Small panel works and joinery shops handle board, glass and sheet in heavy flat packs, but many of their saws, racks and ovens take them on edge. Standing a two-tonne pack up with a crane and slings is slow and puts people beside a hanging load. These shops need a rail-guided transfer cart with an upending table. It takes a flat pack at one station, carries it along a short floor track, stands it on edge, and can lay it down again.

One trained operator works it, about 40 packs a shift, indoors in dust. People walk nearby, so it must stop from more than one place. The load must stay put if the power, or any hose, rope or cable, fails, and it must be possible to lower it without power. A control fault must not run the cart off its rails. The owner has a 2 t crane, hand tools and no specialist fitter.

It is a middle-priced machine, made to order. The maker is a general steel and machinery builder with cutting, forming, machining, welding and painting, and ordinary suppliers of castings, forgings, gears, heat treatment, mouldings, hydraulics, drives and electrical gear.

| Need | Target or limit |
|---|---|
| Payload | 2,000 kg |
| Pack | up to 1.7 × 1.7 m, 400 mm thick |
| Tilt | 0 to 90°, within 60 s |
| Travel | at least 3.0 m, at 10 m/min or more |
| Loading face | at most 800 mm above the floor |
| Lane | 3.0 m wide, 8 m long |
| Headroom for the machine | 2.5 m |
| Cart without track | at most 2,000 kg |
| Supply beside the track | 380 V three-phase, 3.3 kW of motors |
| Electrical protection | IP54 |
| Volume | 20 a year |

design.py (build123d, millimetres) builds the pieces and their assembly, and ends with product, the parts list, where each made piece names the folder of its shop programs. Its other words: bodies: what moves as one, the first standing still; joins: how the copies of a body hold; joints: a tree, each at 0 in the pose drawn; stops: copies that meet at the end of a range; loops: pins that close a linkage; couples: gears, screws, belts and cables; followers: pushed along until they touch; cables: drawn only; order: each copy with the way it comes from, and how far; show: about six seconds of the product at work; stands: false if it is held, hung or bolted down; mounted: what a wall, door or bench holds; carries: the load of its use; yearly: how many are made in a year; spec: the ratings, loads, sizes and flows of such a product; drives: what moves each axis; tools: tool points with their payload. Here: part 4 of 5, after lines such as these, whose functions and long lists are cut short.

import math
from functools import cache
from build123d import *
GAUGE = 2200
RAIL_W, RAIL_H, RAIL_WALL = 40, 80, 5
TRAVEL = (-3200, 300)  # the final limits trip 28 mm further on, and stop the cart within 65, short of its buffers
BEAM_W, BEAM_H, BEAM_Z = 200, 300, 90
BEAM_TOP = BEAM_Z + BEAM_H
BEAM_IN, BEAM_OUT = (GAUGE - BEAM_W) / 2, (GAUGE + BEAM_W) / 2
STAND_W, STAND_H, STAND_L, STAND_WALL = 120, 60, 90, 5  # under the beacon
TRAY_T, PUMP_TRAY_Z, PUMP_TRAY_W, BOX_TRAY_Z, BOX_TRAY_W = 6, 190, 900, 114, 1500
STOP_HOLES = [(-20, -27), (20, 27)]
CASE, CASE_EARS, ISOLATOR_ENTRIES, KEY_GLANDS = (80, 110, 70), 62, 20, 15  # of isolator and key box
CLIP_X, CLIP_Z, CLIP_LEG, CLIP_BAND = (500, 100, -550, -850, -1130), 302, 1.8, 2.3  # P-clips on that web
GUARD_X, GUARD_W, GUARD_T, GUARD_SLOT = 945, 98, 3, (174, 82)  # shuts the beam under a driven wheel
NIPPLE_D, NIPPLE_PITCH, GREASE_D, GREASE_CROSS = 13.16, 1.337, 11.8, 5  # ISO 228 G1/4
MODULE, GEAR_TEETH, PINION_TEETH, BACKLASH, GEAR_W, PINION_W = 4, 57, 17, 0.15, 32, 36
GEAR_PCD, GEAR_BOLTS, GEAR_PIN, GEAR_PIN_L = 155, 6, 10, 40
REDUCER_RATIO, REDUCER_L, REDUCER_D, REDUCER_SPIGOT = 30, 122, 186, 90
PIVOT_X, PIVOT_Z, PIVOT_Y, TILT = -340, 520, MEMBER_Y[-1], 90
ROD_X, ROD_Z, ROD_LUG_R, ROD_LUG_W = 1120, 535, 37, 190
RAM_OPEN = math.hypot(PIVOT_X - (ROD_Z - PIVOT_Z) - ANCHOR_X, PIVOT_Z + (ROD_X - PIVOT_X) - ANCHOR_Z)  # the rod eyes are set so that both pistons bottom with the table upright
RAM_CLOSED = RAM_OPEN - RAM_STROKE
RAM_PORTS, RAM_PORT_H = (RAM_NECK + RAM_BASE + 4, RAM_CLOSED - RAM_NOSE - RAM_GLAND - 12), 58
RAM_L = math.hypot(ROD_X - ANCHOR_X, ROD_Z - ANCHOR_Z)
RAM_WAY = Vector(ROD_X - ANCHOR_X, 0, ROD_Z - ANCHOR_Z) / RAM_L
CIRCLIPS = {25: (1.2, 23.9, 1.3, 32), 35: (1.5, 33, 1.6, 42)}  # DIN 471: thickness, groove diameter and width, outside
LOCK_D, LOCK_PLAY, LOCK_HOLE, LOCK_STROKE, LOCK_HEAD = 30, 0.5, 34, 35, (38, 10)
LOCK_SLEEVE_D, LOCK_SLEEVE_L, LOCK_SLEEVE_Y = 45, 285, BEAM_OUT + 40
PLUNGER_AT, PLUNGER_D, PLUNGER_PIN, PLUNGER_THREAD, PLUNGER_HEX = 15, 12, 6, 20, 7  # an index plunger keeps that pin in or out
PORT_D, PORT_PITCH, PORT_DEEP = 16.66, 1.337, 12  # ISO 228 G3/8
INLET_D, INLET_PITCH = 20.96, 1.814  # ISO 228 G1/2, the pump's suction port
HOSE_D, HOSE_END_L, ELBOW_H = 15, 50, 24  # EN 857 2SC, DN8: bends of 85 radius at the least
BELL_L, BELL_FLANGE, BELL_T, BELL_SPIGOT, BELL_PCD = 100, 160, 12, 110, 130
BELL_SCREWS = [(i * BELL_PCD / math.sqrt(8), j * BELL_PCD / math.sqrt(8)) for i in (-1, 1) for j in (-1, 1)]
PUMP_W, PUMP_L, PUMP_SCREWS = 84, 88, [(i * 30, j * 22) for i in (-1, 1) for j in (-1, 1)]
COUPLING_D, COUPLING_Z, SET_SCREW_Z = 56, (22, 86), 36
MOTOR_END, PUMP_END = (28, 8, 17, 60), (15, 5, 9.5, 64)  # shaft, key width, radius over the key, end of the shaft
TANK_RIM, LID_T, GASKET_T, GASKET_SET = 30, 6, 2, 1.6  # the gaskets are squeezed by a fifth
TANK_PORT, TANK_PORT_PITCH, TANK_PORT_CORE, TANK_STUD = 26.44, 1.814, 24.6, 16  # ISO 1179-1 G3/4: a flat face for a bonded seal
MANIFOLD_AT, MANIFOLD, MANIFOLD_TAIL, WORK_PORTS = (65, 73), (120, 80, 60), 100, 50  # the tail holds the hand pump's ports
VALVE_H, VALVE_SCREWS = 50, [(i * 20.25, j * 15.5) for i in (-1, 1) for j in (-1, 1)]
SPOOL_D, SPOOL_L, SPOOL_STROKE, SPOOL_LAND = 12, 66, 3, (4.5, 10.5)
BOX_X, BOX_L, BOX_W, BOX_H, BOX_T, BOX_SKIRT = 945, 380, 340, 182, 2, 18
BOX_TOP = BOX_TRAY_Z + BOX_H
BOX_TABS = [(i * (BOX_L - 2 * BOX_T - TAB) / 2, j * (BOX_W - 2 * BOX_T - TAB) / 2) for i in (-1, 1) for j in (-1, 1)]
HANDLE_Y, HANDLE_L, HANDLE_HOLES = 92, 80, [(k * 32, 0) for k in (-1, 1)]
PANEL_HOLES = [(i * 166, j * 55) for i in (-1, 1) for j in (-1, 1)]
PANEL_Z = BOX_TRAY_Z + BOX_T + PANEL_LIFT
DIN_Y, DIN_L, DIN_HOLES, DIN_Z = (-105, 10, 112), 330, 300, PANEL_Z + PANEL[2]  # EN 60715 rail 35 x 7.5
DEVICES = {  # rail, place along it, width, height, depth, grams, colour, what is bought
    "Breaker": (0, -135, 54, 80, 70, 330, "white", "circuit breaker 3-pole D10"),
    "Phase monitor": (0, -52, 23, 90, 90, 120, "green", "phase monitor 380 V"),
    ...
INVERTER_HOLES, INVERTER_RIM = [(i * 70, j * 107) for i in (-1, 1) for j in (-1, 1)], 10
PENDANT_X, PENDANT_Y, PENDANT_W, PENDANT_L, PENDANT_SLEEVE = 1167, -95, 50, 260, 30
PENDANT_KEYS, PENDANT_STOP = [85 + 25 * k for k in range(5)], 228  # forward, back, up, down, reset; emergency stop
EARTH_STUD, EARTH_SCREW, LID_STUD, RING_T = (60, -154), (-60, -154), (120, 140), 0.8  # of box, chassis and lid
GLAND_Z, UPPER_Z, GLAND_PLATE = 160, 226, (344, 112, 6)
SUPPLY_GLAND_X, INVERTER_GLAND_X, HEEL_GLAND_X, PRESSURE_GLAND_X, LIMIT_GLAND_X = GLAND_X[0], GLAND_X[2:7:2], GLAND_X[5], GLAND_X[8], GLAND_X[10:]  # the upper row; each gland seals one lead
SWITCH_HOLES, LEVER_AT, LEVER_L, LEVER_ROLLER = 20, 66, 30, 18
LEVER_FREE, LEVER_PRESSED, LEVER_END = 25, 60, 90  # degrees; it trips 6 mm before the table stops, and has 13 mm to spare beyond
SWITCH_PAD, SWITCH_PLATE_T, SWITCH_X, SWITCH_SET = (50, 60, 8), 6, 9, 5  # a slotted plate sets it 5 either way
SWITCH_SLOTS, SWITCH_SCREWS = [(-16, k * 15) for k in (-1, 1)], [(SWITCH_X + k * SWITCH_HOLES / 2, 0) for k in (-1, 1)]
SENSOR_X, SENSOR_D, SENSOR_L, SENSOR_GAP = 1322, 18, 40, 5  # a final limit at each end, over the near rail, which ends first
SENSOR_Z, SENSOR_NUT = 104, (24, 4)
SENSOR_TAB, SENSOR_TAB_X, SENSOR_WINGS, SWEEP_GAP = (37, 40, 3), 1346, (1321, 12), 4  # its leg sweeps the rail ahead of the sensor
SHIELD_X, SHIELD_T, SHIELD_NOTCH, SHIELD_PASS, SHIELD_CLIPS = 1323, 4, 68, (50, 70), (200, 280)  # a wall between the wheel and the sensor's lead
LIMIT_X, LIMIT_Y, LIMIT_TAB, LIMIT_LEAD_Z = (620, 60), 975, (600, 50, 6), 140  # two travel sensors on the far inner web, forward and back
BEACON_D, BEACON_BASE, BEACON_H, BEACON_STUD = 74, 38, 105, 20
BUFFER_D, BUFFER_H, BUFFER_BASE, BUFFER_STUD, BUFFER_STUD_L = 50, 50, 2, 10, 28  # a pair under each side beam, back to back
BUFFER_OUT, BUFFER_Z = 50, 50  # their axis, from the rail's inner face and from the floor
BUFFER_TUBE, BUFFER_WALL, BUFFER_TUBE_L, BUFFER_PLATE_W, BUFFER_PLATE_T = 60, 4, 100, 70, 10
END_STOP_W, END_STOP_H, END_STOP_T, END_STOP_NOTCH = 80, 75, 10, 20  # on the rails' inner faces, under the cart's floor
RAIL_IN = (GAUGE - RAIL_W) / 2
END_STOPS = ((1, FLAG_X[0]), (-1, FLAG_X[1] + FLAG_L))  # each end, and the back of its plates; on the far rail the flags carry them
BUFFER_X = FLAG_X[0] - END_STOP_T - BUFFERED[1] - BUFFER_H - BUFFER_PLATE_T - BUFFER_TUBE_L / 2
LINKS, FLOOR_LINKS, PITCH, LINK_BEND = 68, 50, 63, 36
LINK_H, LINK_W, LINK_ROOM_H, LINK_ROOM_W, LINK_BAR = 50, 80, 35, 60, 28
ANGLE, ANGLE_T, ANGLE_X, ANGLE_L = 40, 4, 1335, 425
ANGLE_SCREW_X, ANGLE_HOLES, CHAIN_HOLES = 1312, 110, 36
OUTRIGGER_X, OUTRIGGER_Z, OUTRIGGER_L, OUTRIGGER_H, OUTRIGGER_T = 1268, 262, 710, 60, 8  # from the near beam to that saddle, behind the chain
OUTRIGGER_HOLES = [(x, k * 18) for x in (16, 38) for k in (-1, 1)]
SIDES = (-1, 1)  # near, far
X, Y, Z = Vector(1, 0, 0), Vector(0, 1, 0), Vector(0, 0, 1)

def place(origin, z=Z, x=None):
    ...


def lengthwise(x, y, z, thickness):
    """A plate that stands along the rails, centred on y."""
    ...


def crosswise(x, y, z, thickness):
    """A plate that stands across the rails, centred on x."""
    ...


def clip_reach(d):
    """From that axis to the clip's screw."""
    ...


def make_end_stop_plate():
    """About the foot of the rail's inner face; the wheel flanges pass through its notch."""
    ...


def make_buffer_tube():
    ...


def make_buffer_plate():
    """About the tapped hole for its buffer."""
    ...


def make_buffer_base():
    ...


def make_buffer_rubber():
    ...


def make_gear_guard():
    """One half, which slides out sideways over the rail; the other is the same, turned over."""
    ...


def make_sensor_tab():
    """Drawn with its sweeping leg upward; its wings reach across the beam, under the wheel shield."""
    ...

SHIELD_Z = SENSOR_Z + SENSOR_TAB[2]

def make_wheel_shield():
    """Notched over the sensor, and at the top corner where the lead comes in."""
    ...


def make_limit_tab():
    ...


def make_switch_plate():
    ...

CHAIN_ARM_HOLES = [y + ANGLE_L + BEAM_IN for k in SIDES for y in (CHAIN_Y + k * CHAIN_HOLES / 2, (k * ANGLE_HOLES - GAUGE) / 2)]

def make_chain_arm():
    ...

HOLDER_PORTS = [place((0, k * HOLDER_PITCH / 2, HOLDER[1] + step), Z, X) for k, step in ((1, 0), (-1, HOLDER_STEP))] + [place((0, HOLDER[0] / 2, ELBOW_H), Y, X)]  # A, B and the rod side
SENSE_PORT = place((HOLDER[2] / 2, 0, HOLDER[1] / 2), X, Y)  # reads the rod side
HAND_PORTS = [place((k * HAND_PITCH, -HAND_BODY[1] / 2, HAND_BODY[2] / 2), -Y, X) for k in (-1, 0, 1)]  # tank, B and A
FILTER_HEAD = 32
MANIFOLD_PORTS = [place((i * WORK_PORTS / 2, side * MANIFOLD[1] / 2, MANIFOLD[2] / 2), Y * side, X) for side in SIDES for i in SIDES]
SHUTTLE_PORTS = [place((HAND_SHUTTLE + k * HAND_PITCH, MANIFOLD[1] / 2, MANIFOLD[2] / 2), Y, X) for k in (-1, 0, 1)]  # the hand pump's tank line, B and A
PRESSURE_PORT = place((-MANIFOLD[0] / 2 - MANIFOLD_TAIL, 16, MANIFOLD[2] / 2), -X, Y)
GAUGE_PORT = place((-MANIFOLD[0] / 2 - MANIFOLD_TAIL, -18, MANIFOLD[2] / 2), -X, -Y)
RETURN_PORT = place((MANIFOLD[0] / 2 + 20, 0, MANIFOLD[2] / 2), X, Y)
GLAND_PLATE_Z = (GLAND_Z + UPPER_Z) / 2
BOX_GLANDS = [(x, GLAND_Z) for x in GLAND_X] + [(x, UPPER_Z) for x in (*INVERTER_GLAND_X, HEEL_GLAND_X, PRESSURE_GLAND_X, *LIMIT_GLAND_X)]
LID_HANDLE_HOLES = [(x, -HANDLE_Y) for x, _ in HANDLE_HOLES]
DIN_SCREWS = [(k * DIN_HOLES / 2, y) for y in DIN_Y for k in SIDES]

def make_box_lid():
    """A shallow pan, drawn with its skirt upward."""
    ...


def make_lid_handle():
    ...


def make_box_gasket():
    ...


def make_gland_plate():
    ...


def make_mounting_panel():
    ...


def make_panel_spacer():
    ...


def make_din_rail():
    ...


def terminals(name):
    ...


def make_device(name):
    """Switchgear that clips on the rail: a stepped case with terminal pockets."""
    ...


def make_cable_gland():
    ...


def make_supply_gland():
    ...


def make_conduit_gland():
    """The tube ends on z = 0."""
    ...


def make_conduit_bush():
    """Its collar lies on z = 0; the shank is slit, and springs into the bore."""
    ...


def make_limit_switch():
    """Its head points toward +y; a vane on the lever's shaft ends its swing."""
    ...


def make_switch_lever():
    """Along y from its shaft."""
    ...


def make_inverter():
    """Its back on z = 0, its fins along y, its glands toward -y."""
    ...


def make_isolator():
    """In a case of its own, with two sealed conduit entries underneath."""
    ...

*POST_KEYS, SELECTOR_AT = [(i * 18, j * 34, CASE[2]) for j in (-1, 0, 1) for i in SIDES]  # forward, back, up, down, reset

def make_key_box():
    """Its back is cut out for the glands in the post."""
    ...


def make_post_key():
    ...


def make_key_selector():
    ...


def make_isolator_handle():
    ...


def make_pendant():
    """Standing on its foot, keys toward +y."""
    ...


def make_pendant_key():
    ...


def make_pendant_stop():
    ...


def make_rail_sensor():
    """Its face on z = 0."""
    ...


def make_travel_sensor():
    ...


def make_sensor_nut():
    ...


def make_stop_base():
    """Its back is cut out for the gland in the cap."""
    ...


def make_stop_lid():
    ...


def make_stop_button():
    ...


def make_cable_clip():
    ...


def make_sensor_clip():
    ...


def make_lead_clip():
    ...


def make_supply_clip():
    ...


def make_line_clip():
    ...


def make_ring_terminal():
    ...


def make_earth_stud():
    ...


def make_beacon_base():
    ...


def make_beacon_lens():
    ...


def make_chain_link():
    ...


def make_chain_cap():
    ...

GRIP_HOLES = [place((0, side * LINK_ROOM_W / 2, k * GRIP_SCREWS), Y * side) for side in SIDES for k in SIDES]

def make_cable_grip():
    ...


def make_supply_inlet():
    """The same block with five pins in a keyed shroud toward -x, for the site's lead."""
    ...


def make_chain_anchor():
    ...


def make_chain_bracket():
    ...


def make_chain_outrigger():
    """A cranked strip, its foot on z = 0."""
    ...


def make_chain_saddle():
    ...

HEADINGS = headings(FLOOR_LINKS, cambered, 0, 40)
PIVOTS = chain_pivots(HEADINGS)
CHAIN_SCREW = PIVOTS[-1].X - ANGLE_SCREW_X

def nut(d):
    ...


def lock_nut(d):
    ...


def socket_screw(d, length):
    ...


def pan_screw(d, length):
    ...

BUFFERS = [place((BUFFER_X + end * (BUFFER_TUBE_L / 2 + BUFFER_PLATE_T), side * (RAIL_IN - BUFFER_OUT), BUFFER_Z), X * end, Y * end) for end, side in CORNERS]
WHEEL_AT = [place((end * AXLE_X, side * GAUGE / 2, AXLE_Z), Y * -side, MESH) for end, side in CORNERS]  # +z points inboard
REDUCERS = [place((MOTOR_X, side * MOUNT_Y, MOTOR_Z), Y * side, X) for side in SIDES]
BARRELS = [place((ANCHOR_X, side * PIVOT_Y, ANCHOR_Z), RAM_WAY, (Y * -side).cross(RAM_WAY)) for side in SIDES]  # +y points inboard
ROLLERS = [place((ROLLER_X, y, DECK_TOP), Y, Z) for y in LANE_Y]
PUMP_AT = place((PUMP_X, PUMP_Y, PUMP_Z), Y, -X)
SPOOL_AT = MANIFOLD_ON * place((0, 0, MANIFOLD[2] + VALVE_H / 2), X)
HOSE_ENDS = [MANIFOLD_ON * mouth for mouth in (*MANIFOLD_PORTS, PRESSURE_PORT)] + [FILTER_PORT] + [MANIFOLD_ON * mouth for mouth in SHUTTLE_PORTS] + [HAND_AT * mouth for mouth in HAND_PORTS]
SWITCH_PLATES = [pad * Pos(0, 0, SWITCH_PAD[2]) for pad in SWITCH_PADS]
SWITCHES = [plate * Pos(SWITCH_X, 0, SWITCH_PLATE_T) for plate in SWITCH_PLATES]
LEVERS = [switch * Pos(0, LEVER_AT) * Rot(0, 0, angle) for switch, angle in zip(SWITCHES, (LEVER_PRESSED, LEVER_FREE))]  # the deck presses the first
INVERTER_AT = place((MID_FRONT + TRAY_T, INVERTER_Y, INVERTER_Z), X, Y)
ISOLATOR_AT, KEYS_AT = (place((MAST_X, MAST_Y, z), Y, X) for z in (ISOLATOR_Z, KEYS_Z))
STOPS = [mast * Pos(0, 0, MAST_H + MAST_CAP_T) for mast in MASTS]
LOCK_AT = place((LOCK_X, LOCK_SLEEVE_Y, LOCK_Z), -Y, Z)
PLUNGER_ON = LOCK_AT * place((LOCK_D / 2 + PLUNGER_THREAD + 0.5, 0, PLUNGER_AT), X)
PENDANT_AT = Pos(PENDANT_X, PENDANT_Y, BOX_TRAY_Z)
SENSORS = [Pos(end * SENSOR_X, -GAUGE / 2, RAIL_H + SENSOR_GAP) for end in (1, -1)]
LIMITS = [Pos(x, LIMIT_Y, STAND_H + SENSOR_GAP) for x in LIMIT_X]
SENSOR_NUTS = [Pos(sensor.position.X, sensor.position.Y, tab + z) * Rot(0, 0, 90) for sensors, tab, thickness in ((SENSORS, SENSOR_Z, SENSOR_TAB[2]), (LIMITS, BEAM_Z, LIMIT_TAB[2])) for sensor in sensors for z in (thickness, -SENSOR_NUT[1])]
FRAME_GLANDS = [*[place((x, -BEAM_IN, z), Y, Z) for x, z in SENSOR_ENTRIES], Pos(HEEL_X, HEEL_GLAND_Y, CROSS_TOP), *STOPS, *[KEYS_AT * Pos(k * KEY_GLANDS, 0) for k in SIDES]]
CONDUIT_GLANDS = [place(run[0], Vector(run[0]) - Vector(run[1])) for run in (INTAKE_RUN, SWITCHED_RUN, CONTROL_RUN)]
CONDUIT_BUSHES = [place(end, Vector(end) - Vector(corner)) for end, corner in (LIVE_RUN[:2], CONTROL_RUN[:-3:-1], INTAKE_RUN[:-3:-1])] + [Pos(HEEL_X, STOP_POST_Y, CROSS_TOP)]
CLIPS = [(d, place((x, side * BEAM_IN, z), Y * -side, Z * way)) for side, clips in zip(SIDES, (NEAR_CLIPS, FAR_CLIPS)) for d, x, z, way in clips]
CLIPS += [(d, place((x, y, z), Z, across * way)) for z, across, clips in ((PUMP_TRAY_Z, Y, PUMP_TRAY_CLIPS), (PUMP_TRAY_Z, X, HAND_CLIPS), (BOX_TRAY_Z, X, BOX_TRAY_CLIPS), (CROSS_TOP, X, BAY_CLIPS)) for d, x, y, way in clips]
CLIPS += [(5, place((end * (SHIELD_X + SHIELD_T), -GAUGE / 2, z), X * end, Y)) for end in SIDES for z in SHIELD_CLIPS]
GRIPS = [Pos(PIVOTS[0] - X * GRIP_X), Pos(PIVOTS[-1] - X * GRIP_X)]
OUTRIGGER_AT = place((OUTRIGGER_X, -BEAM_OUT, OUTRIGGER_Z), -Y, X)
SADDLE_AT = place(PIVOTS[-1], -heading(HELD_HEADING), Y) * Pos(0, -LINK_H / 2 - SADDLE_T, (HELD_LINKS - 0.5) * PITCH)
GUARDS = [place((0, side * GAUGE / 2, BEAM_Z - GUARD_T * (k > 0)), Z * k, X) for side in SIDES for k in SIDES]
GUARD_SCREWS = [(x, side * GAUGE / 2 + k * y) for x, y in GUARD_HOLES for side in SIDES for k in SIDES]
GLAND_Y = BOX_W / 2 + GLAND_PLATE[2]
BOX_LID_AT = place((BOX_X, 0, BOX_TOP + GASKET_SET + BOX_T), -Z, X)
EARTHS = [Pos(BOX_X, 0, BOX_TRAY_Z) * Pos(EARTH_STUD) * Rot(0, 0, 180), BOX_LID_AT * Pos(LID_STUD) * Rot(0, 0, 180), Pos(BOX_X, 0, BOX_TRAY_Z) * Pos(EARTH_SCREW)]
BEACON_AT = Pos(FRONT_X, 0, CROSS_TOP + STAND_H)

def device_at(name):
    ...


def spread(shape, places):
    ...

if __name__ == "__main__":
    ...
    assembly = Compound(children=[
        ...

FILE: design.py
        lengthwise(BOX_X, GLAND_Y - GLAND_PLATE[2] / 2, GLAND_PLATE_Z, GLAND_PLATE[2]) * make_gland_plate(),  # Gland plate-1
        Pos(BOX_X, 0, BOX_TOP) * make_box_gasket(),  # Box gasket-1
        BOX_LID_AT * make_box_lid(),  # Box lid-1
        BOX_LID_AT * place((0, -HANDLE_Y, 0), -Z, X) * make_lid_handle(),  # Lid handle-1
        *spread(pan_screw(6, 12), [Pos(BOX_X + x, y, BOX_TOP + GASKET_SET + BOX_T) for x, y in BOX_TABS]),  # Cover screw
        *spread(make_panel_spacer(), [Pos(BOX_X + x, y, BOX_TRAY_Z + BOX_T) for x, y in PANEL_HOLES]),  # Panel spacer
        Pos(BOX_X, 0, PANEL_Z) * make_mounting_panel(),  # Mounting panel-1
        *spread(socket_screw(6, 20), [Pos(BOX_X + x, y, DIN_Z) for x, y in PANEL_HOLES]),  # Panel screw
        *spread(make_din_rail(), [Pos(BOX_X, y, DIN_Z) for y in DIN_Y]),  # DIN rail
        *spread(pan_screw(4, 8), [Pos(BOX_X + x, y, DIN_Z + 1) for x, y in DIN_SCREWS] + [BOX_LID_AT * Pos(x, y, BOX_T) for x, y in LID_HANDLE_HOLES]),  # Small screw
        *spread(make_earth_stud(), EARTHS[:2]),  # Earth stud
        *spread(make_ring_terminal(), [earth * Pos(0, 0, BOX_T) for earth in EARTHS]),  # Ring terminal
        *spread(nut(6), [earth * Pos(0, 0, BOX_T + RING_T) for earth in EARTHS[:2]]),  # Earth nut
        device_at("Breaker") * make_device("Breaker"),  # Breaker-1
        device_at("Phase monitor") * make_device("Phase monitor"),  # Phase monitor-1
        device_at("Main contactor") * make_device("Main contactor"),  # Main contactor-1
        device_at("Pump contactor") * make_device("Pump contactor"),  # Pump contactor-1
        device_at("Overload relay") * make_device("Overload relay"),  # Overload relay-1
        device_at("Safety relay") * make_device("Safety relay"),  # Safety relay-1
        device_at("Brake relay") * make_device("Brake relay"),  # Brake relay-1
        device_at("Controller") * make_device("Controller"),  # Controller-1
        device_at("Power supply") * make_device("Power supply"),  # Power supply-1
        device_at("Relay module") * make_device("Relay module"),  # Relay module-1
        device_at("Limit relay") * make_device("Limit relay"),  # Limit relay-1
        device_at("Terminal strip") * make_device("Terminal strip"),  # Terminal strip-1
        *spread(make_cable_gland(), [place((x, GLAND_Y, z), Y, Z) for x, z in BOX_GLANDS] + FRAME_GLANDS),  # Cable gland
        place((SUPPLY_GLAND_X, GLAND_Y, UPPER_Z), Y, Z) * make_supply_gland(),  # Supply gland-1
        *spread(make_conduit_gland(), CONDUIT_GLANDS),  # Conduit gland
        *spread(make_conduit_bush(), CONDUIT_BUSHES),  # Conduit bush
        *spread(make_sensor_clip(), [clip for d, clip in CLIPS if d == 5]),  # Sensor clip
        *spread(make_cable_clip(), [clip for d, clip in CLIPS if d == 6]),  # Cable clip
        *spread(make_lead_clip(), [clip for d, clip in CLIPS if d == 10]),  # Lead clip
        *spread(make_supply_clip(), [clip for d, clip in CLIPS if d == 13]),  # Supply clip
        *spread(make_line_clip(), [clip for d, clip in CLIPS if d == HOSE_D]),  # Line clip
        *spread(pan_screw(5, 10), [clip * Pos(clip_reach(d), 0, CLIP_LEG) for d, clip in CLIPS]),  # Clip screw
        INVERTER_AT * make_inverter(),  # Inverter-1
        *spread(socket_screw(5, 10), [INVERTER_AT * Pos(x, y, 4) for x, y in INVERTER_HOLES]),  # Inverter screw
        ISOLATOR_AT * make_isolator(),  # Isolator-1
        ISOLATOR_AT * make_isolator_handle(),  # Isolator handle-1
        KEYS_AT * make_key_box(),  # Key box-1
        *spread(make_post_key(), [KEYS_AT * Pos(point) for point in POST_KEYS]),  # Post key
        KEYS_AT * Pos(SELECTOR_AT) * make_key_selector(),  # Key selector-1
        PENDANT_AT * make_pendant(),  # Pendant-1
        *spread(make_pendant_key(), [PENDANT_AT * place((0, PENDANT_W / 2, z), Y) for z in PENDANT_KEYS]),  # Pendant key
        PENDANT_AT * place((0, PENDANT_W / 2, PENDANT_STOP), Y) * make_pendant_stop(),  # Pendant stop-1
        *spread(make_switch_plate(), SWITCH_PLATES),  # Switch plate
        *spread(pan_screw(6, 12), [plate * Pos(x, y, SWITCH_PLATE_T) for plate in SWITCH_PLATES for x, y in SWITCH_SLOTS]),  # Cover screw
        *spread(make_limit_switch(), SWITCHES),  # Limit switch
        *spread(make_switch_lever(), LEVERS),  # Switch lever
        *spread(socket_screw(4, 35), [switch * Pos(k * SWITCH_HOLES / 2, 0, 30) for switch in SWITCHES for k in SIDES]),  # Switch screw
        *spread(make_sensor_tab(), [place((end * SENSOR_TAB_X, -GAUGE / 2, SHIELD_Z), -Z, Y * -end) for end in (1, -1)]),  # Sensor tab
        *spread(make_wheel_shield(), [crosswise(end * (SHIELD_X + SHIELD_T / 2), -GAUGE / 2, SHIELD_Z, SHIELD_T) for end in (1, -1)]),  # Wheel shield
        Pos(sum(LIMIT_X) / 2, LIMIT_Y, BEAM_Z) * make_limit_tab(),  # Limit tab-1
        *spread(make_rail_sensor(), SENSORS),  # Rail sensor
        *spread(make_travel_sensor(), LIMITS),  # Travel sensor
        *spread(make_sensor_nut(), SENSOR_NUTS),  # Sensor nut
        *spread(make_stop_base(), STOPS),  # Stop base
        *spread(make_stop_lid(), STOPS),  # Stop lid
        *spread(make_stop_button(), STOPS),  # Stop button
        *spread(pan_screw(4, 8), [stop * Pos(x, y, 2.5) for stop in STOPS for x, y in STOP_HOLES] + [case * Pos(0, k * CASE_EARS, 3) for case in (ISOLATOR_AT, KEYS_AT) for k in SIDES]),  # Small screw
        BEACON_AT * place((0, 0, -STAND_WALL), -Z) * lock_nut(10),  # Lock nut-9
        BEACON_AT * make_beacon_base(),  # Beacon base-1
        BEACON_AT * Pos(0, 0, BEACON_BASE) * make_beacon_lens(),  # Beacon lens-1

        place((ANGLE_X, -BEAM_IN - ANGLE_L, BEAM_TOP), Y, -X) * make_chain_arm(),  # Chain arm-1
        *spread(pan_screw(6, 12), [Pos(ANGLE_SCREW_X, y - BEAM_IN - ANGLE_L, BEAM_TOP + ANGLE_T) for y in CHAIN_ARM_HOLES]),  # Cover screw
        *spread(make_gear_guard(), GUARDS),  # Gear guard
        *spread(pan_screw(6, 12), [place((x, y, BEAM_Z - GUARD_T), -Z) for x, y in GUARD_SCREWS] + [EARTHS[2] * Pos(0, 0, BOX_T + RING_T)]),  # Cover screw
        Pos(PIVOTS[0]) * make_chain_anchor(),  # Chain anchor-1
        *spread(make_chain_link(), [Pos(pivot) * Rot(0, -angle, 0) for pivot, angle in zip(PIVOTS, HEADINGS)]),  # Chain link
        *spread(make_chain_cap(), [place(pivot + Y * side * LINK_W / 2, Y * side) for pivot in PIVOTS for side in SIDES]),  # Chain cap
        Pos(PIVOTS[-1]) * Rot(0, 180, 0) * make_chain_bracket(),  # Chain bracket-1
        GRIPS[0] * make_supply_inlet(),  # Supply inlet-1
        GRIPS[1] * make_cable_grip(),  # Cable grip-1

        *spread(pan_screw(4, 20), [grip * hole * Pos(0, 0, (LINK_W - LINK_ROOM_W) / 2) for grip in GRIPS for hole in GRIP_HOLES]),  # Grip screw
        OUTRIGGER_AT * make_chain_outrigger(),  # Chain outrigger-1
        SADDLE_AT * make_chain_saddle(),  # Chain saddle-1
        *spread(socket_screw(8, 16), [OUTRIGGER_AT * Pos(x, y, OUTRIGGER_T) for x, y in OUTRIGGER_HOLES]),  # Outrigger screw

        *spread(make_buffer_tube(), [place((x, BUFFER_TUBE / 2 - RAIL_IN, BUFFER_TUBE / 2), X * end, Y) for end, x in END_STOPS]),  # End stop tube
        *spread(make_end_stop_plate(), [place((x + (side - end) * END_STOP_T / 2, side * RAIL_IN, 0), X * -side, Y * -side) for end, x in END_STOPS for side in SIDES]),  # End stop plate
        *spread(make_buffer_tube(), [crosswise(BUFFER_X, side * (RAIL_IN - BUFFER_OUT), BEAM_Z - BUFFER_TUBE / 2, BUFFER_TUBE_L) for side in SIDES]),  # Buffer tube
        *spread(make_buffer_plate(), [buffer * Pos(0, 0, -BUFFER_PLATE_T) for buffer in BUFFERS]),  # Buffer plate
        *spread(make_buffer_base(), BUFFERS),  # Buffer base
        *spread(make_buffer_rubber(), BUFFERS),  # Buffer rubber
    ])


# ================================================================ the product
def some(name, *numbers):
    return [f"{name}-{k}" for k in numbers]


def every(name, count, first=1):
    return some(name, *range(first, first + count))


def put(copies, way=None, travel=60):
    return {"put": copies, **({"from": list(way), "travel": travel} if way else {})}


def joined(how, copies, *others):
    return [[copy, other, how] for copy in copies for other in others]


def paired(how, copies, others):
    return [[copy, other, how] for copy, other in zip(copies, others)]


def made(names, material, finish):
    return {name: {"folder": name.lower().replace(" ", "_"), "material": material, "finish": finish} for name in names}


def bought(what, material, finish, grams, *threads):
    return {"bought": what, "material": material, "finish": finish, "grams": grams, **({"threads": list(threads)} if threads else {})}


def thread(male, d, pitch, start, end):
    return {"male": male, "d": d, "pitch": pitch, "from": list(start), "to": list(end)}


def oil_port(mouth, d=PORT_D, pitch=PORT_PITCH):
    return thread(False, d, pitch, mouth.position, (mouth * Pos(0, 0, -PORT_DEEP - 2)).position)


def tapped(d, pitch, points, start, end):
    return [thread(False, d, pitch, (x, y, start), (x, y, end)) for x, y in points]


def stud(d, pitch, length):
    return thread(True, d, pitch, (0, 0, 0), (0, 0, -length))


ORANGE, DARK, GREY, BROWN, ZINC = "#e8821e paint", "#26292d paint", "#b4b8bb paint", "#4a3a33 paint", "zinc steel"
S235, S355, CRMO = "mild steel S235", "structural steel S355", "alloy steel 42CrMo4"
GEARMOTOR = "brake gear motor 0.55 kW 380 V 1400 rpm with thermal switch, planetary reducer 30:1, brake 8 N m"
PUMP_MOTOR, GEAR_PUMP = "three-phase motor IEC 100L B34, 2.2 kW 380 V 1430 rpm", "gear pump 5.5 cm3, 210 bar, inlet G1/2, outlet G3/8"
CYLINDER = "hydraulic cylinder 80/45 x 560 with stop tube, adjustable cushion at full stroke, spherical eyes for 35 mm pins, 210 bar"
WHEEL_BEARING, CHAIN = "spherical roller bearing 22209, 45 x 85 x 23", "drag chain 35 x 60, R100, pitch 63, cambered, for an unsupported run of 2.2 m"
BUFFER = "rubber stop buffer 50 x 50, 70 Shore A, stud M10 x 28, stroke 24"
BEACON, STATION = "beacon with sounder 24 V DC 3 W, red", "emergency stop box 68 x 68 with rear entry, 40 mm mushroom head, 2 NC, guard ring"
SWITCH, VALVE = "spring-return roller lever limit switch EN 50047, 1 NO + 1 NC, 24 V 3 A", "4/3 solenoid valve ISO 4401-03, spring-centred with A and B open to T, 24 V DC 30 W, 315 bar"
BONDED_SEAL = "bonded seal G 3/4, 27.05 x 34.93 x 2.49, nitrile, 400 bar"
ISOLATOR = "enclosed isolator 3-pole 25 A, IP65, two entries for 25 mm conduit, padlockable handle"
KEY_BOX = "push-button station 24 V, IP65, rear entry, four hold-to-run keys, reset key, three-position key selector"
HAND_PUMP, PLUNGER = "hydraulic hand pump 25 cm3 with lever, 4/3 valve and relief 120 bar, G3/8", "index plunger M12x1.5, pin 6, travel 6, with rest position"
PENDANT = "pendant station 24 V, IP65, four hold-to-run keys, reset key, emergency stop 2 NC"
PORT_STUD, TANK_THREAD = stud(PORT_D, PORT_PITCH, PORT_DEEP), stud(TANK_PORT, TANK_PORT_PITCH, TANK_STUD)
GRIP_THREADS = [thread(False, 4, 0.7, hole.position, (hole * Pos(0, 0, -14)).position) for hole in GRIP_HOLES]
SENSOR_THREAD = thread(True, SENSOR_D, 1, (0, 0, 0), (0, 0, SENSOR_L))
CLIP_NAMES, CLIP_SIZES = {5: "Sensor clip", 6: "Cable clip", 10: "Lead clip", 13: "Supply clip", HOSE_D: "Line clip"}, [d for d, _ in CLIPS]

PIECES = {
    **made(["Rail", "Near rail end", "Far rail end", "Limit flag", "End stop plate"], S235, BROWN),
    "End stop tube": {"folder": "buffer_tube", "material": S235, "finish": BROWN},
    **made(["Buffer tube", "Buffer plate"], S235, ORANGE),
    **made(["Outer web", "Near inner web", "Far inner web", "Gear guard", "Switch plate", "Top plate", "Bottom plate", "Diaphragm", "Screw tab", "End cover", "Sensor tab", "Cross beam", "Post", "Pad plate", "Beacon stand", "Face plate", "Pump tray", "Box tray", "Switch pad"], S235, ORANGE),
    **made(["Far outer web", "Far top plate", "Heel beam", "Bay beam", "Wheel shield", "Limit tab", "Control post", "Stop post", "Stop cap", "Inverter plate", "Pendant socket", "Hose bracket"], S235, ORANGE),
    **made(["Intake conduit", "Conduit stay", "Live conduit", "Switched conduit", "Control conduit"], S235, ORANGE),
    **made(["Rod pipe", "Chain outrigger", "Chain saddle"], S235, DARK),
    **made(["Axle plate", "Drive pad", "Idler pad", "Lifting eye", "Outer cheek", "Inner cheek", "Anchor lug", "Pivot lug", "Rod lug", "Pivot sleeve", "Doubler", "Rod doubler", "End tube", "Lock sleeve"], S355, ORANGE),
    **made(["Long tube", "Rung", "Tube cap", "Upright", "Lock upright", "Lintel", "Backrest cap", "Backrest strip", "Deck strip", "Corner plate", "Roller seat"], S235, ORANGE),
    **made(["Drive wheel", "Idler wheel", "Wheel axle"], CRMO, ORANGE),
    **made(["Wheel gear", "Pinion"], CRMO, "blackened steel"),
    **made(["Pivot pin", "Cylinder pin", "Lock pin"], CRMO, ZINC),
    **made(["Wheel spacer", "Bearing spacer"], "steel C45", "blackened steel"),
    **made(["Roller axle"], "steel C45", ORANGE),
    **made(["Roller"], S355, "blackened steel"),
    **made(["Pivot bush"], "phosphor bronze", "bronze"),
    **made(["Keeper plate", "Mounting panel"], S235, ZINC),
    **made(["Chain arm", "Box shell", "Box end", "Box lid", "Gland plate"], S235, GREY),
    **made(["Tank shell", "Tank end", "Tank rim", "Tank lid", "Tank socket"], S235, "#1d3038 paint"),
    **made(["Tank gasket", "Box gasket"], "rubber NBR", "black rubber"),
    # Screws in tapped holes are ordered with a DIN 267-27 patch, which locks them, and on the tank seals their threads.
    "Cover screw": {"bought": "ISO7045 M6x12"},
    "Small screw": {"bought": "ISO7045 M4x8"},
    "Keeper screw": {"bought": "ISO4762 M10x20"},
    "Reducer screw": {"bought": "ISO4762 M12x30"},
    "Roller screw": {"bought": "ISO4762 M8x25"},
    "Bell screw": {"bought": "ISO4762 M8x25"},
    "Pump screw": {"bought": "ISO4762 M8x100"},
    "Set screw": {"bought": "ISO4026 M6x10"},
    "Valve screw": {"bought": "ISO4762 M5x60"},
    "Tank screw": {"bought": "ISO4762 M6x16"},
    "Manifold screw": {"bought": "ISO4762 M6x70"},
    "Hand pump screw": {"bought": "ISO4762 M8x20"},
    "Plunger nut": {"bought": "ISO4035 M12x1.5"},
    "Panel screw": {"bought": "ISO4762 M6x20"},
    "Switch screw": {"bought": "ISO4762 M4x35"},
    "Gear bolt": {"bought": "ISO4017 M10x50"},
    "Motor bolt": {"bought": "ISO4017 M10x35"},
    "Tank bolt": {"bought": "ISO4017 M10x25"},
    "Lock nut": {"bought": "ISO7040 M10"},
    "Blanking screw": {"bought": "ISO7045 M6x12", "finish": "blackened steel"},
    "Inverter screw": {"bought": "ISO4762 M5x10"},
    "Clamp screw": {"bought": "ISO4762 M8x40"},
    "Grip screw": {"bought": "ISO7045 M4x20"},
    "Outrigger screw": {"bought": "ISO4762 M8x16"},
    "Clip screw": {"bought": "ISO7045 M5x10"},
    "Earth stud": {"bought": "STUD M6x12"},
    "Earth nut": {"bought": "ISO4032 M6"},
    "Roller bearing inner": {"bought": "BEARING 6205"},
    "Roller bearing outer": {"bought": "BEARING 6205"},
    "Wheel bearing inner": bought(WHEEL_BEARING, "bearing steel 100Cr6", "steel", 200),
    "Wheel bearing outer": bought(WHEEL_BEARING, "bearing steel 100Cr6", "steel", 380),
    "Wheel seal": bought("shaft seal DIN 3760 A 60 x 85 x 8", "rubber NBR", "black rubber", 35),
    "Pivot shim": bought("shim ring DIN 988 40 x 50 x 1", "spring steel", "steel", 6),
    "Gear pin": bought("spring pin ISO 8752 10 x 40", "spring steel", "blackened steel", 15),
    "Pinion key": bought("parallel key DIN 6885 A 8 x 7 x 32", "steel C45", "steel", 13),
    **{name: {**bought(f"shaft circlip DIN 471 {d} x {CIRCLIPS[d][0]}", "spring steel", "blackened steel", grams), "flexible": True} for name, d, grams in (("Pinion circlip", 25, 2), ("Roller circlip", 25, 2), ("Pin circlip", 35, 4))},
    "Grease nipple": bought("grease nipple G1/4, DIN 71412 A, straight", "steel", ZINC, 12, stud(NIPPLE_D, NIPPLE_PITCH, 6.5)),
    "Reducer case": bought(GEARMOTOR, "cast iron", "#2f4a40 paint", 11000),
    "Reducer output": bought(GEARMOTOR, "steel", "steel", 2600),
    "Travel motor": bought(GEARMOTOR, "aluminium", DARK, 7000),
    "Travel rotor": bought(GEARMOTOR, "steel", "steel", 3000),
    "Travel brake": bought(GEARMOTOR, "steel", ZINC, 1500),
    "Travel cowl": bought(GEARMOTOR, "mild steel", "#2c3035 paint", 700),
    "Pump motor": bought(PUMP_MOTOR, "aluminium", "#1d3038 paint", 15000, *tapped(8, 1.25, BELL_SCREWS, 0, -16)),
    "Pump cowl": bought(PUMP_MOTOR, "mild steel", DARK, 600),
    "Pump rotor": bought(PUMP_MOTOR, "steel", "steel", 7000),
    "Bell housing": bought("bell housing, IEC 100 B14 to gear pump", "aluminium", "aluminium", 1100, *tapped(8, 1.25, PUMP_SCREWS, BELL_L, BELL_L - BELL_T)),
    "Pump coupling": bought("jaw coupling, keyed bores 28 and 15, 35 N m", "aluminium", "aluminium", 350, thread(False, 6, 1, (COUPLING_D / 2, 0, SET_SCREW_Z), (MOTOR_END[2], 0, SET_SCREW_Z))),
    "Pump shaft": bought(GEAR_PUMP, "steel", "steel", 300),
    "Gear pump": bought(GEAR_PUMP, "aluminium", "aluminium", 2200, *[oil_port(place((k * PUMP_W / 2, 0, BELL_L + PUMP_L / 2), X * k), *size) for k, size in zip(SIDES, ((INLET_D, INLET_PITCH), ()))]),
    "Cylinder barrel": bought(CYLINDER, "steel", DARK, 22500, *[oil_port(place((0, RAM_PORT_H, z), Y)) for z in RAM_PORTS]),
    "Cylinder rod": bought(CYLINDER, "steel, hard chromed", "chrome", 19500),
    "Holding valve": bought("dual counterbalance valve G3/8, banjo mount, 160 bar, pilot ratio 4.5:1, with bleed screws and gauge port", "steel", ZINC, 1400, PORT_STUD, oil_port(SENSE_PORT, NIPPLE_D), *[oil_port(mouth) for mouth in HOLDER_PORTS]),
    "Pressure switch": bought("electronic pressure switch G1/4, 0 to 250 bar, two outputs, 24 V DC", "stainless steel 304", "stainless steel", 80, stud(NIPPLE_D, NIPPLE_PITCH, PORT_DEEP)),
    "Gauge plug": bought("hexagon plug G1/4 with seal", "steel", ZINC, 30, stud(NIPPLE_D, NIPPLE_PITCH, PORT_DEEP)),
    "Hand pump": bought(HAND_PUMP, "cast iron", DARK, 4200, *[oil_port(mouth) for mouth in HAND_PORTS]),
    "Hand lever": bought(HAND_PUMP, "steel", ZINC, 750),
    "Plunger body": bought(PLUNGER, "steel", ZINC, 16, stud(PLUNGER_D, 1.5, PLUNGER_THREAD)),
    "Plunger knob": bought(PLUNGER, "steel pin, blackened, with a PA6 knob", "black", 16),
    "Hose end": bought("hydraulic hose end DN8, G3/8, straight, swivel stud, crimped", "steel", ZINC, 90, PORT_STUD),
    "Hose elbow": bought("hydraulic hose end DN8, G3/8, 90 degrees, swivel stud, crimped", "steel", ZINC, 140, PORT_STUD),
    "Pipe union": bought("cutting ring union ISO 8434-1 12L, stud G3/8", "steel", ZINC, 80, PORT_STUD),
    "Pipe banjo": bought("cutting ring banjo ISO 8434-1 12L, bolt G3/8", "steel", ZINC, 190, PORT_STUD),
    "Hose clamp": bought("twin clamp DIN 3015-3 for 2 x 15 mm, with cover plate", "PP", "black plastic", 55),
    "Suction elbow": bought("hose tail 16 mm, 90 degrees, adjustable stud G1/2", "steel", ZINC, 150, stud(INLET_D, INLET_PITCH, PORT_DEEP)),
    "Suction hose": bought("oil suction hose with wire helix, 16 x 24", "rubber NBR", "black rubber", 260),
    "Hose clip": bought("worm drive hose clip DIN 3017, 16 to 27 mm", "stainless steel 304", "stainless steel", 15),
    "Port seal": bought(BONDED_SEAL, ZINC, ZINC, 4.98),
    "Port seal lip": bought(BONDED_SEAL, "rubber", "black", 0.395),
    "Manifold": bought("tank-top manifold ISO 4401-03 with relief valves, 120 bar on P and 50 bar on A, shuttle valves and dip pipe for a hand pump", "steel", "blackened steel", 7400,
                       oil_port(GAUGE_PORT, NIPPLE_D), *[oil_port(mouth) for mouth in (*MANIFOLD_PORTS, *SHUTTLE_PORTS, PRESSURE_PORT, RETURN_PORT)], *tapped(5, 0.8, VALVE_SCREWS, MANIFOLD[2], MANIFOLD[2] - 14)),
    "Direction valve": bought(VALVE, "cast iron", DARK, 2000),
    "Valve spool": bought(VALVE, "steel", "steel", 40),
    "Pressure gauge": bought("pressure gauge 0 to 250 bar, G1/4", "stainless steel 304", "stainless steel", 150, stud(NIPPLE_D, NIPPLE_PITCH, PORT_DEEP)),
    "Return filter": bought("tank-top return filter 25 um, 20 l/min, G3/8", "aluminium", "aluminium", 600, oil_port(place((0, -FILTER_HEAD, MANIFOLD[2] / 2), -Y))),
    "Suction strainer": bought("tank-wall suction strainer 125 um, G3/4, hose tail 16 mm", "steel", ZINC, 200, TANK_THREAD),
    "Drain plug": bought("hexagon collar plug G3/4", "steel", ZINC, 110, TANK_THREAD),
    "Filler breather": bought("filler breather with dipstick G3/4", "PA6", "black plastic", 70, TANK_THREAD),
    "Lid handle": bought("low bow handle, 64 mm centres, M4", "zinc", DARK, 45, *tapped(4, 0.7, HANDLE_HOLES, 0, 8)),
    "Panel spacer": bought("spacer sleeve 6.4 x 14 x 6", "steel", ZINC, 6),
    "DIN rail": bought("top-hat rail EN 60715 35 x 7.5, 330 long", "steel", ZINC, 110),
    **{name: bought(f"{row[7]}, with DIN rail clip", "PA6 V0", f"{row[6]} plastic", row[5]) for name, row in DEVICES.items()},
    "Cable gland": bought("cable gland M16 x 1.5, 4 to 10 mm", "PA6", "black plastic", 8, stud(16, 1.5, 8)),
    "Supply gland": bought("cable gland M20 x 1.5, 7 to 13 mm", "PA6", "black plastic", 12, stud(20, 1.5, 8)),
    "Conduit gland": bought("push-on end gland for 25 mm conduit, cable 8 to 13 mm", "PA6", "black plastic", 18),
    "Conduit bush": bought("push-in end bush, slit, for a 20 mm bore", "brass", "brass", 14),
    "Inverter": bought("frequency inverter 380 V 1.5 kW 4.1 A, IP66, finned heat sink", "aluminium", "#3d4146 paint", 3000),
    "Isolator": bought(ISOLATOR, "PC", "light grey plastic", 300),
    "Isolator handle": bought(ISOLATOR, "PA6", "red plastic", 25),
    "Key box": bought(KEY_BOX, "PC", "light grey plastic", 350),
    "Post key": bought(KEY_BOX, "PA6", "black plastic", 2),
    "Key selector": bought(KEY_BOX, "zinc", "chrome", 40),
    "Pendant": bought(PENDANT, "ABS", "#e0b020 plastic", 420),
    "Pendant key": bought(PENDANT, "PA6", "black plastic", 2),
    "Pendant stop": bought(PENDANT, "PA6", "red plastic", 15),
    "Ring terminal": bought("crimp ring terminal M6, 1.5-2.5 mm2", "copper, tinned", "tin", 1),
    **{name: bought(f"cushioned cable clamp for {d} mm, one M5 screw", "steel", ZINC, grams) for name, d, grams in zip(CLIP_NAMES.values(), CLIP_NAMES, (5, 5, 7, 8, 9))},
    "Limit switch": bought(SWITCH, "PA6-GF30", "grey plastic", 85),
    "Switch lever": bought(SWITCH, "stainless steel 304", "stainless steel", 35),
    "Rail sensor": bought("inductive safety sensor M18 x 1, two self-testing outputs, range 8 mm, 24 V DC", "brass", "nickel", 55, SENSOR_THREAD),
    "Travel sensor": bought("inductive sensor M18 x 1, flush, NC, range 8 mm, 24 V DC", "brass", "nickel", 55, SENSOR_THREAD),
    "Sensor nut": bought("sensor nut M18 x 1, 24 across flats", "brass", "nickel", 8, thread(False, SENSOR_D, 1, (0, 0, 0), (0, 0, SENSOR_NUT[1]))),
    "Stop base": bought(STATION, "ABS", "grey plastic", 70),
    "Stop lid": bought(STATION, "ABS", "yellow plastic", 65),
    "Stop button": bought(STATION, "PA6", "red plastic", 30),
    "Beacon base": bought(BEACON, "ABS", "#e6dfc8 plastic", 130, stud(10, 1.5, BEACON_STUD)),
    "Beacon lens": bought(BEACON, "PC", "#b3102c plastic", 35),
    "Buffer base": bought(BUFFER, "steel", ZINC, 48, stud(BUFFER_STUD, 1.5, BUFFER_STUD_L)),
    "Buffer rubber": bought(BUFFER, "rubber NR", "black rubber", 110),
    "Chain anchor": bought(CHAIN, "PA6-GF30", "black plastic", 110),
    "Cable grip": bought("strain relief block for drag chain 35 x 60, cable 13 mm", "PA6-GF30", "black plastic", 50, *GRIP_THREADS),
    "Supply inlet": bought("mains inlet plug, keyed, 5-pole 400 V 16 A, IP67, with cable grip", "PA6-GF30", "black plastic", 90, *GRIP_THREADS),
    "Chain link": bought(CHAIN, "PA6-GF30", "black plastic", 90),
    "Chain cap": bought(CHAIN, "PA6", "#d9c04a plastic", 2),
    "Chain bracket": bought(CHAIN, "PA6-GF30", "black plastic", 100, *[thread(False, 6, 1, (CHAIN_SCREW, k * CHAIN_HOLES / 2, -LINK_H / 2), (CHAIN_SCREW, k * CHAIN_HOLES / 2, -LINK_ROOM_H / 2)) for k in SIDES]),
}

WHEELS = [*every("Drive wheel", 2), *every("Idler wheel", 2)]
RAILS, RAIL_STUBS = every("Rail", 2), ["Near rail end-1", "Far rail end-1"]
OUTER_WEBS, INNER_WEBS, TOP_PLATES = ["Outer web-1", "Far outer web-1"], ["Near inner web-1", "Far inner web-1"], ["Top plate-1", "Far top plate-1"]
CROSS_BEAMS = HEEL_BEAM, REAR_MID_BEAM, FRONT_MID_BEAM, BAY_BEAM, FRONT_BEAM = ["Heel beam-1", *every("Cross beam", 2), "Bay beam-1", "Cross beam-3"]
UPRIGHTS, FAR_CONDUITS = [*every("Upright", 4), "Lock upright-1"], ["Live conduit-1", "Switched conduit-1", "Control conduit-1"]
NAMES = ("near", "far")
SENSE_FITTINGS = ["Gauge plug-1", "Pressure switch-1"]
WHEEL_BODIES = [f"{NAMES[k % 2]} {'drive' if k < 2 else 'idler'} wheel" for k in range(4)]
TABLE_COUNTS = {"End tube": 2, "Long tube": 5, "Rung": 8, "Tube cap": 4, "Upright": 4, "Lock upright": 1, "Lintel": 4, "Backrest cap": 1, "Backrest strip": 5, "Deck strip": 5, "Corner plate": 2, "Pivot lug": 4, "Rod doubler": 2, "Rod lug": 4, "Pivot sleeve": 2, "Pivot bush": 4, "Roller seat": 8, "Roller axle": 4, "Roller bearing inner": 8, "Roller circlip": 8, "Roller screw": 8}
CART_COUNTS = {"Outer web": 1, "Far outer web": 1, "Near inner web": 1, "Far inner web": 1, "Doubler": 2, "Gear guard": 4, "Top plate": 1, "Far top plate": 1, "Bottom plate": 2, "Diaphragm": 8, "Screw tab": 24, "End cover": 4, "Cover screw": 37, "Cross beam": 3, "Heel beam": 1, "Bay beam": 1, "Axle plate": 4, "Drive pad": 2, "Idler pad": 2, "Lifting eye": 4, "Post": 2, "Pad plate": 2, "Beacon stand": 1,
               "Outer cheek": 2, "Inner cheek": 2, "Face plate": 2, "Anchor lug": 4, "Pump tray": 1, "Box tray": 1, "Switch pad": 2, "Wheel bearing inner": 8, "Wheel spacer": 8, "Bearing spacer": 4, "Wheel axle": 4, "Keeper plate": 6, "Keeper screw": 12, "Grease nipple": 6, "Reducer case": 2, "Travel motor": 2, "Travel brake": 2, "Travel cowl": 2, "Reducer screw": 8,
               "Pivot shim": 4, "Pivot pin": 2, "Cylinder pin": 2, "Pin circlip": 4, "Pump motor": 1, "Pump cowl": 1, "Bell housing": 1, "Bell screw": 4, "Gear pump": 1, "Pump screw": 4, "Motor bolt": 4, "Tank bolt": 4, "Lock nut": 9, "Tank shell": 1, "Tank end": 2, "Tank rim": 1, "Tank gasket": 1, "Tank lid": 1, "Tank screw": 10, "Tank socket": 3, "Suction strainer": 1, "Drain plug": 1, "Filler breather": 1,
               "Return filter": 1, "Manifold": 1, "Direction valve": 1, "Valve screw": 4, "Pressure gauge": 1, "Manifold screw": 4, "Box shell": 1, "Box end": 2, "Gland plate": 1, "Box gasket": 1, "Box lid": 1, "Panel spacer": 4, "Mounting panel": 1, "Panel screw": 4, "DIN rail": 3, "Small screw": 16, "Lid handle": 1, "Cable gland": len(BOX_GLANDS + FRAME_GLANDS), "Supply gland": 1,
               "Earth stud": 2, "Earth nut": 2, "Ring terminal": 3, **{name: CLIP_SIZES.count(d) for d, name in CLIP_NAMES.items()}, "Clip screw": len(CLIPS), "Switch plate": 2, "Blanking screw": 3, "Cable grip": 1,
               "Control post": 1, "Isolator": 1, "Isolator handle": 1, "Inverter plate": 1, "Inverter": 1, "Inverter screw": 4, "Pendant socket": 1, "Pendant": 1, "Pendant key": len(PENDANT_KEYS), "Pendant stop": 1,
               "Stop post": 1, "Stop cap": 2, "Key box": 1, "Post key": len(POST_KEYS), "Key selector": 1, "Intake conduit": 1, "Conduit stay": 1, "Live conduit": 1, "Switched conduit": 1, "Control conduit": 1, "Conduit gland": 3, "Conduit bush": 4,
               "Hand pump": 1, "Hand lever": 1, "Hand pump screw": 4, "Lock sleeve": 1, "Plunger body": 1, "Plunger nut": 1, "Wheel shield": 2, "Limit tab": 1, "Travel sensor": 2,
               "Hose bracket": 2, "Hose clamp": 2, "Clamp screw": 2, "Hose end": len(HOSE_ENDS), "Port seal": 3, "Port seal lip": 3, "Suction elbow": 1, "Suction hose": 1, "Hose clip": 2,
               "Buffer tube": 2, "Buffer plate": 4, "Buffer base": 4, "Buffer rubber": 4, "Chain outrigger": 1, "Chain saddle": 1, "Outrigger screw": 4,
               "Limit switch": 2, "Switch screw": 4, "Sensor tab": 2, "Rail sensor": 2, "Sensor nut": 8, "Stop base": 2, "Stop lid": 2, "Stop button": 2, "Beacon base": 1, "Beacon lens": 1, "Chain arm": 1, "Chain bracket": 1, **dict.fromkeys(DEVICES, 1)}


def link_body(k):
    return f"link {k}" if k else "track"


BODIES = {
    "track": [*RAILS, *RAIL_STUBS, *every("Limit flag", 2), *every("End stop tube", 2), *every("End stop plate", 4), "Chain anchor-1", *every("Chain cap", 2), "Supply inlet-1", *every("Grip screw", 4)],
    "cart": [copy for name, count in CART_COUNTS.items() for copy in every(name, count)] + every("Hose elbow", 2, 5) + every("Grip screw", 4, 5),
    "table": [copy for name, count in TABLE_COUNTS.items() for copy in every(name, count)] + every("Doubler", 2, 3) + every("Cylinder pin", 2, 3) + every("Pin circlip", 4, 5),
    "spool": ["Valve spool-1"],
    "lock": ["Lock pin-1"],
    "plunger": ["Plunger knob-1"],
    "down lever": ["Switch lever-1"],
    "up lever": ["Switch lever-2"],
    "pump rotor": ["Pump rotor-1", "Pump coupling-1", "Set screw-1", "Pump shaft-1"],
}
for k, body in enumerate(WHEEL_BODIES):
    BODIES[body] = [WHEELS[k], *every("Wheel bearing outer", 2, 2 * k + 1), *every("Wheel seal", 2, 2 * k + 1)]
    BODIES[f"roller {k + 1}"] = [f"Roller-{k + 1}", *every("Roller bearing outer", 2, 2 * k + 1)]
for k, name in enumerate(NAMES, 1):
    BODIES[f"{name} drive wheel"] += [f"Wheel gear-{k}", *every("Gear bolt", GEAR_BOLTS, GEAR_BOLTS * (k - 1) + 1), *every("Gear pin", 2, 2 * k - 1)]
    BODIES[f"{name} pinion"] = [f"{piece}-{k}" for piece in ("Reducer output", "Pinion", "Pinion key", "Pinion circlip")]
    BODIES[f"{name} rotor"] = [f"Travel rotor-{k}"]
    BODIES[f"{name} barrel"] = [f"{piece}-{k}" for piece in ("Cylinder barrel", "Holding valve", "Pipe union", "Rod pipe", "Pipe banjo")] + every("Hose elbow", 2, 2 * k - 1) + [SENSE_FITTINGS[k - 1]]
    BODIES[f"{name} rod"] = [f"Cylinder rod-{k}"]
for k in range(1, LINKS + 1):
    BODIES[link_body(k)] = [f"Chain link-{k}", *every("Chain cap", 2, 2 * k + 1)]


def beam_tabs(k, end):
    return every("Screw tab", 4, 4 * (k - 1) + (1 if end > 0 else 9))


# MIG welds: butts in the rails, stitches along the wear strips, fillets elsewhere; the last seam of a closed tube leaves a 3 mm vent.
# The bores for axles, reducers and pins are left 2.4 small in the loose plates, and are finished on the weldment by a portable line borer.
JOINS = [
    *paired("weld", RAIL_STUBS, RAILS),
    *joined("weld", every("Limit flag", 2), RAILS[1]),
    *joined("weld", every("End stop tube", 2), RAILS[0]),
    *paired("weld", every("End stop plate", 4), [f"{name}-{k}" for k in (1, 2) for name in ("End stop tube", "Limit flag")]),
    *paired("weld", every("End stop plate", 4), RAILS * 2),
    *paired("weld", every("Buffer tube", 2) + every("Buffer plate", 4), every("Bottom plate", 2) * 3),
    *paired("weld", every("Buffer plate", 4) * 2, every("Buffer tube", 2) * 2 + INNER_WEBS * 2),
    ["Chain saddle-1", "Chain outrigger-1", "weld"],
    *joined("weld", [REAR_MID_BEAM], FRONT_MID_BEAM),
    *joined("weld", ["Pump tray-1"], FRONT_MID_BEAM, BAY_BEAM),
    *joined("weld", ["Box tray-1"], BAY_BEAM, FRONT_BEAM),
    *joined("weld", [*every("Post", 2), "Beacon stand-1", "Conduit stay-1"], FRONT_BEAM),
    *paired("weld", every("Pad plate", 2), every("Post", 2)),
    *paired("weld", ["Control post-1", "Stop post-1", "Pendant socket-1", "Limit tab-1"], [TOP_PLATES[1], HEEL_BEAM, "Box tray-1", INNER_WEBS[1]]),
    *paired("weld", every("Stop cap", 2), ["Control post-1", "Stop post-1"]),
    *joined("weld", ["Intake conduit-1"], BAY_BEAM, "Conduit stay-1"),
    *joined("weld", FAR_CONDUITS, INNER_WEBS[1], TOP_PLATES[1]),
    *paired("press", every("Conduit gland", 3), ["Intake conduit-1", *FAR_CONDUITS[1:]]),
    *paired("press", every("Conduit bush", 4), ["Live conduit-1", "Control conduit-1", "Intake conduit-1", HEEL_BEAM]),
    *joined("weld", ["Lock sleeve-1"], INNER_WEBS[1], OUTER_WEBS[1]),
    *joined("weld", ["Inverter plate-1"], FRONT_MID_BEAM, "Pump tray-1"),
    *joined("weld", every("Hose bracket", 2), BAY_BEAM),
    *paired("weld", every("Switch pad", 2), ["Post-2", REAR_MID_BEAM]),
    *joined("weld", every("Outer cheek", 2) + every("Inner cheek", 2), REAR_MID_BEAM, FRONT_MID_BEAM),
    *paired("weld", every("Doubler", 4), [FRONT_MID_BEAM, FRONT_MID_BEAM, "Long tube-1", "Long tube-5"]),
    *paired("weld", every("Anchor lug", 4) + every("Pivot lug", 4), some("Doubler", 1, 1, 2, 2, 3, 3, 4, 4)),
    *paired("weld", every("Screw tab", 4, 21), [OUTER_WEBS[0], *INNER_WEBS, OUTER_WEBS[1]]),
    *joined("weld", every("Wheel shield", 2), OUTER_WEBS[0], INNER_WEBS[0]),
    *paired("weld", every("Sensor tab", 2), every("Wheel shield", 2)),
    *joined("weld", every("Long tube", 5), *every("End tube", 2)),
    *paired("weld", every("Tube cap", 4), some("End tube", 1, 1, 2, 2)),
    *joined("weld", UPRIGHTS, "End tube-1", "Backrest cap-1"),
    *paired("weld", every("Backrest strip", 5), UPRIGHTS),
    *paired("weld", every("Deck strip", 5), every("Long tube", 5)),
    *joined("weld", every("Deck strip", 5), *every("End tube", 2)),
    *paired("weld", every("Corner plate", 2) * 2, UPRIGHTS[::4] + some("Long tube", 1, 5)),
    *paired("weld", every("Rod doubler", 2), some("Long tube", 1, 5)),
    *joined("weld", every("Rod doubler", 2), "End tube-2"),
    *paired("weld", every("Rod lug", 4), some("Rod doubler", 1, 1, 2, 2)),
    *paired("weld", every("Pivot lug", 4), some("Pivot sleeve", 1, 1, 2, 2)),
    *paired("weld", every("Roller seat", 8), some("Long tube", 1, 2, 2, 3, 3, 4, 4, 5)),
    *paired("press", every("Pivot bush", 4), some("Pivot sleeve", 1, 1, 2, 2)),
    *joined("weld", every("Tank end", 2), "Tank shell-1"),
    *paired("weld", every("Tank socket", 3), [*every("Tank end", 2), "Tank lid-1"]),
    *joined("weld", ["Tank rim-1"], "Tank shell-1", *every("Tank end", 2)),
    *joined("weld", [*every("Box end", 2), "Gland plate-1", *every("Screw tab", 4, 17)], "Box shell-1"),
    *paired("crimp", every("Pipe union", 2) + every("Pipe banjo", 2), every("Rod pipe", 2) * 2),  # the cutting rings bite into the tube
    *joined("press", ["Suction elbow-1", "Suction strainer-1"], "Suction hose-1"),
    *joined("clamp", every("Hose clip", 2), "Suction hose-1"),
    ["Pendant-1", "Box tray-1", "rests"],
    *paired("press", every("Earth stud", 2), ["Box shell-1", "Box lid-1"]),
    *[[f"{name}-1", f"DIN rail-{row[0] + 1}", "clamp"] for name, row in DEVICES.items()],
    *joined("press", every("Chain cap", 2), "Chain anchor-1"),
    *[[cap, f"Chain link-{k}", "press"] for k in range(1, LINKS + 1) for cap in every("Chain cap", 2, 2 * k + 1)],
]
for k, side in enumerate(SIDES, 1):
    outer, inner = OUTER_WEBS[k - 1], INNER_WEBS[k - 1]
    JOINS += joined("weld", [TOP_PLATES[k - 1], f"Bottom plate-{k}", *every("Diaphragm", 4, 4 * k - 3)], outer, inner)
    JOINS += joined("weld", [*CROSS_BEAMS, f"Drive pad-{k}", f"Idler pad-{k}", *every("Lifting eye", 2, 2 * k - 1)], inner)
    JOINS += joined("weld", some("Axle plate", k, k + 2), outer)
    JOINS += joined("weld", [f"Face plate-{k}"], f"Outer cheek-{k}", f"Inner cheek-{k}")
    JOINS += joined("press", every("Gear pin", 2, 2 * k - 1), f"Drive wheel-{k}")
    for end in SIDES:
        JOINS += paired("weld", beam_tabs(k, end), [outer, outer, inner, inner][::-side])
for k in range(1, 5):
    JOINS += joined("weld", every("Rung", 2, 2 * k - 1), *every("Long tube", 2, k))
    JOINS += joined("weld", [f"Lintel-{k}"], *UPRIGHTS[k - 1:k + 1])
    JOINS += joined("press", every("Wheel bearing outer", 2, 2 * k - 1) + every("Wheel seal", 2, 2 * k - 1), WHEELS[k - 1])
    JOINS += joined("press", every("Roller bearing outer", 2, 2 * k - 1), f"Roller-{k}")


def hinge(name, on, at, axis=Y, **more):
    return {"name": name, "type": "hinge", "on": on, "moves": name, "at": list(at), "axis": list(axis), **more}


def slide(name, on, at, axis, low, high, **more):
    return {"name": name, "type": "slide", "on": on, "moves": name, "at": list(at), "axis": list(axis), "range": [low, high], **more}


def bends(angles):
    return [b - a for a, b in zip([0, *angles], angles)]

JOINTS = [
    # The cart only rests on its flanged wheels, and its weight gives them their grip. The sensors end the travel; if they or the brakes fail, the buffers do.
    {"name": "travel", "type": "slide", "on": "track", "moves": "cart", "at": [0, 0, RAIL_H], "axis": list(X), "range": list(TRAVEL), "lifts_off": True},
    {"name": "tilt", "type": "hinge", "on": "cart", "moves": "table", "at": [PIVOT_X, -PIVOT_Y, PIVOT_Z], "axis": list(-Y), "range": [0, TILT]},
    hinge("pump rotor", "cart", PUMP_AT.position),
    *[hinge(body, "cart", wheel.position) for body, wheel in zip(WHEEL_BODIES, WHEEL_AT)],
    *[hinge(f"roller {k}", "table", roller.position) for k, roller in enumerate(ROLLERS, 1)],
    *[hinge(f"{name} {part}", "cart", reducer.position) for name, reducer in zip(NAMES, REDUCERS) for part in ("pinion", "rotor")],
    *[hinge(f"{name} barrel", "cart", barrel.position, -Y, range=[0, 85]) for name, barrel in zip(NAMES, BARRELS)],
    *[slide(f"{name} rod", f"{name} barrel", (ROD_X, side * PIVOT_Y, ROD_Z), RAM_WAY, RAM_CLOSED - RAM_L, RAM_OPEN - RAM_L) for name, side in zip(NAMES, SIDES)],
    slide("spool", "cart", SPOOL_AT.position, X, -SPOOL_STROKE, SPOOL_STROKE),
    slide("plunger", "cart", PLUNGER_ON.position, Z, 0, PLUNGER_PIN),
    slide("lock", "cart", LOCK_AT.position, -Y, -LOCK_SLEEVE_L, LOCK_STROKE, after={"tilt": TILT, "plunger": PLUNGER_PIN}, comes_out=True, holds_by=["Plunger knob-1", "Lock pin-1"]),
    hinge("down lever", "cart", LEVERS[0].position, -Y, range=[LEVER_FREE - LEVER_PRESSED, LEVER_END - LEVER_PRESSED]),
    hinge("up lever", "cart", LEVERS[1].position, Z, range=[0, LEVER_END - LEVER_FREE]),
    *[hinge(link_body(k + 1), link_body(k), PIVOTS[k], -Y, range=[-bend - 1, LINK_BEND + 1 - bend], limp=True) for k, bend in enumerate(bends(HEADINGS))],
]

COUPLES = [{"follows": body, "drive": "travel", "between": [wheel, RAILS[k % 2]], "friction": True} for k, (body, wheel) in enumerate(zip(WHEEL_BODIES, WHEELS))]
for k, name in enumerate(NAMES, 1):
    COUPLES.append({"follows": f"{name} pinion", "drive": f"{name} drive wheel", "ratio": -GEAR_TEETH / PINION_TEETH, "between": [f"Pinion-{k}", f"Wheel gear-{k}"]})
    COUPLES.append({"follows": f"{name} rotor", "drive": f"{name} pinion", "ratio": REDUCER_RATIO, "between": [f"Travel rotor-{k}", f"Reducer output-{k}"], "unit": True})


def course(corners, radius, body="cart"):
    """Points and directions along straight runs with rounded corners."""
    points = [Vector(*corner) for corner in corners]
    ways = [(b - a).normalized() for a, b in zip(points, points[1:])]
    through = [(points[0], ways[0])]
    for corner, before, after in zip(points[1:], ways, ways[1:]):
        back = radius * math.tan(math.radians(before.get_angle(after)) / 2)
        through += [(corner - before * back, before), (corner + after * back, after)]
    return [[body, list(point), list(way)] for point, way in (*through, (points[-1], ways[-1]))]


def cable(d, through, finish="black rubber"):
    return {"d": d, "finish": finish, "through": through}


def lead(d, x, *corners, radius=None):
    """From the terminal strip out through the gland at x."""
    return course([(x, STRIP_Y, GLAND_Z), (x, corners[0], GLAND_Z), *corners[1:]], radius or 4 * d)


def mouth(fitting, elbow=False):
    return (fitting * (Pos(HOSE_END_L, 0, ELBOW_H) if elbow else Pos(0, 0, HOSE_END_L))).position


def motor_gland(at, d, length, cowl, box):
    return (at * Pos(box / 2 + 16, 0.6 * d, (cowl - length - 34) / 2)).position


def jumper(d, start, out, end, into, level):
    """From a terminal of one device, over the others, to a terminal of the next."""
    a, b = ((device_at(name) * Pos(terminals(name)[k])).position for name, k in ((start, out), (end, into)))
    return cable(d, course([a, (a.X, a.Y, DIN_Z + level), (b.X, b.Y, DIN_Z + level), b], 3.2 * d), "black plastic")
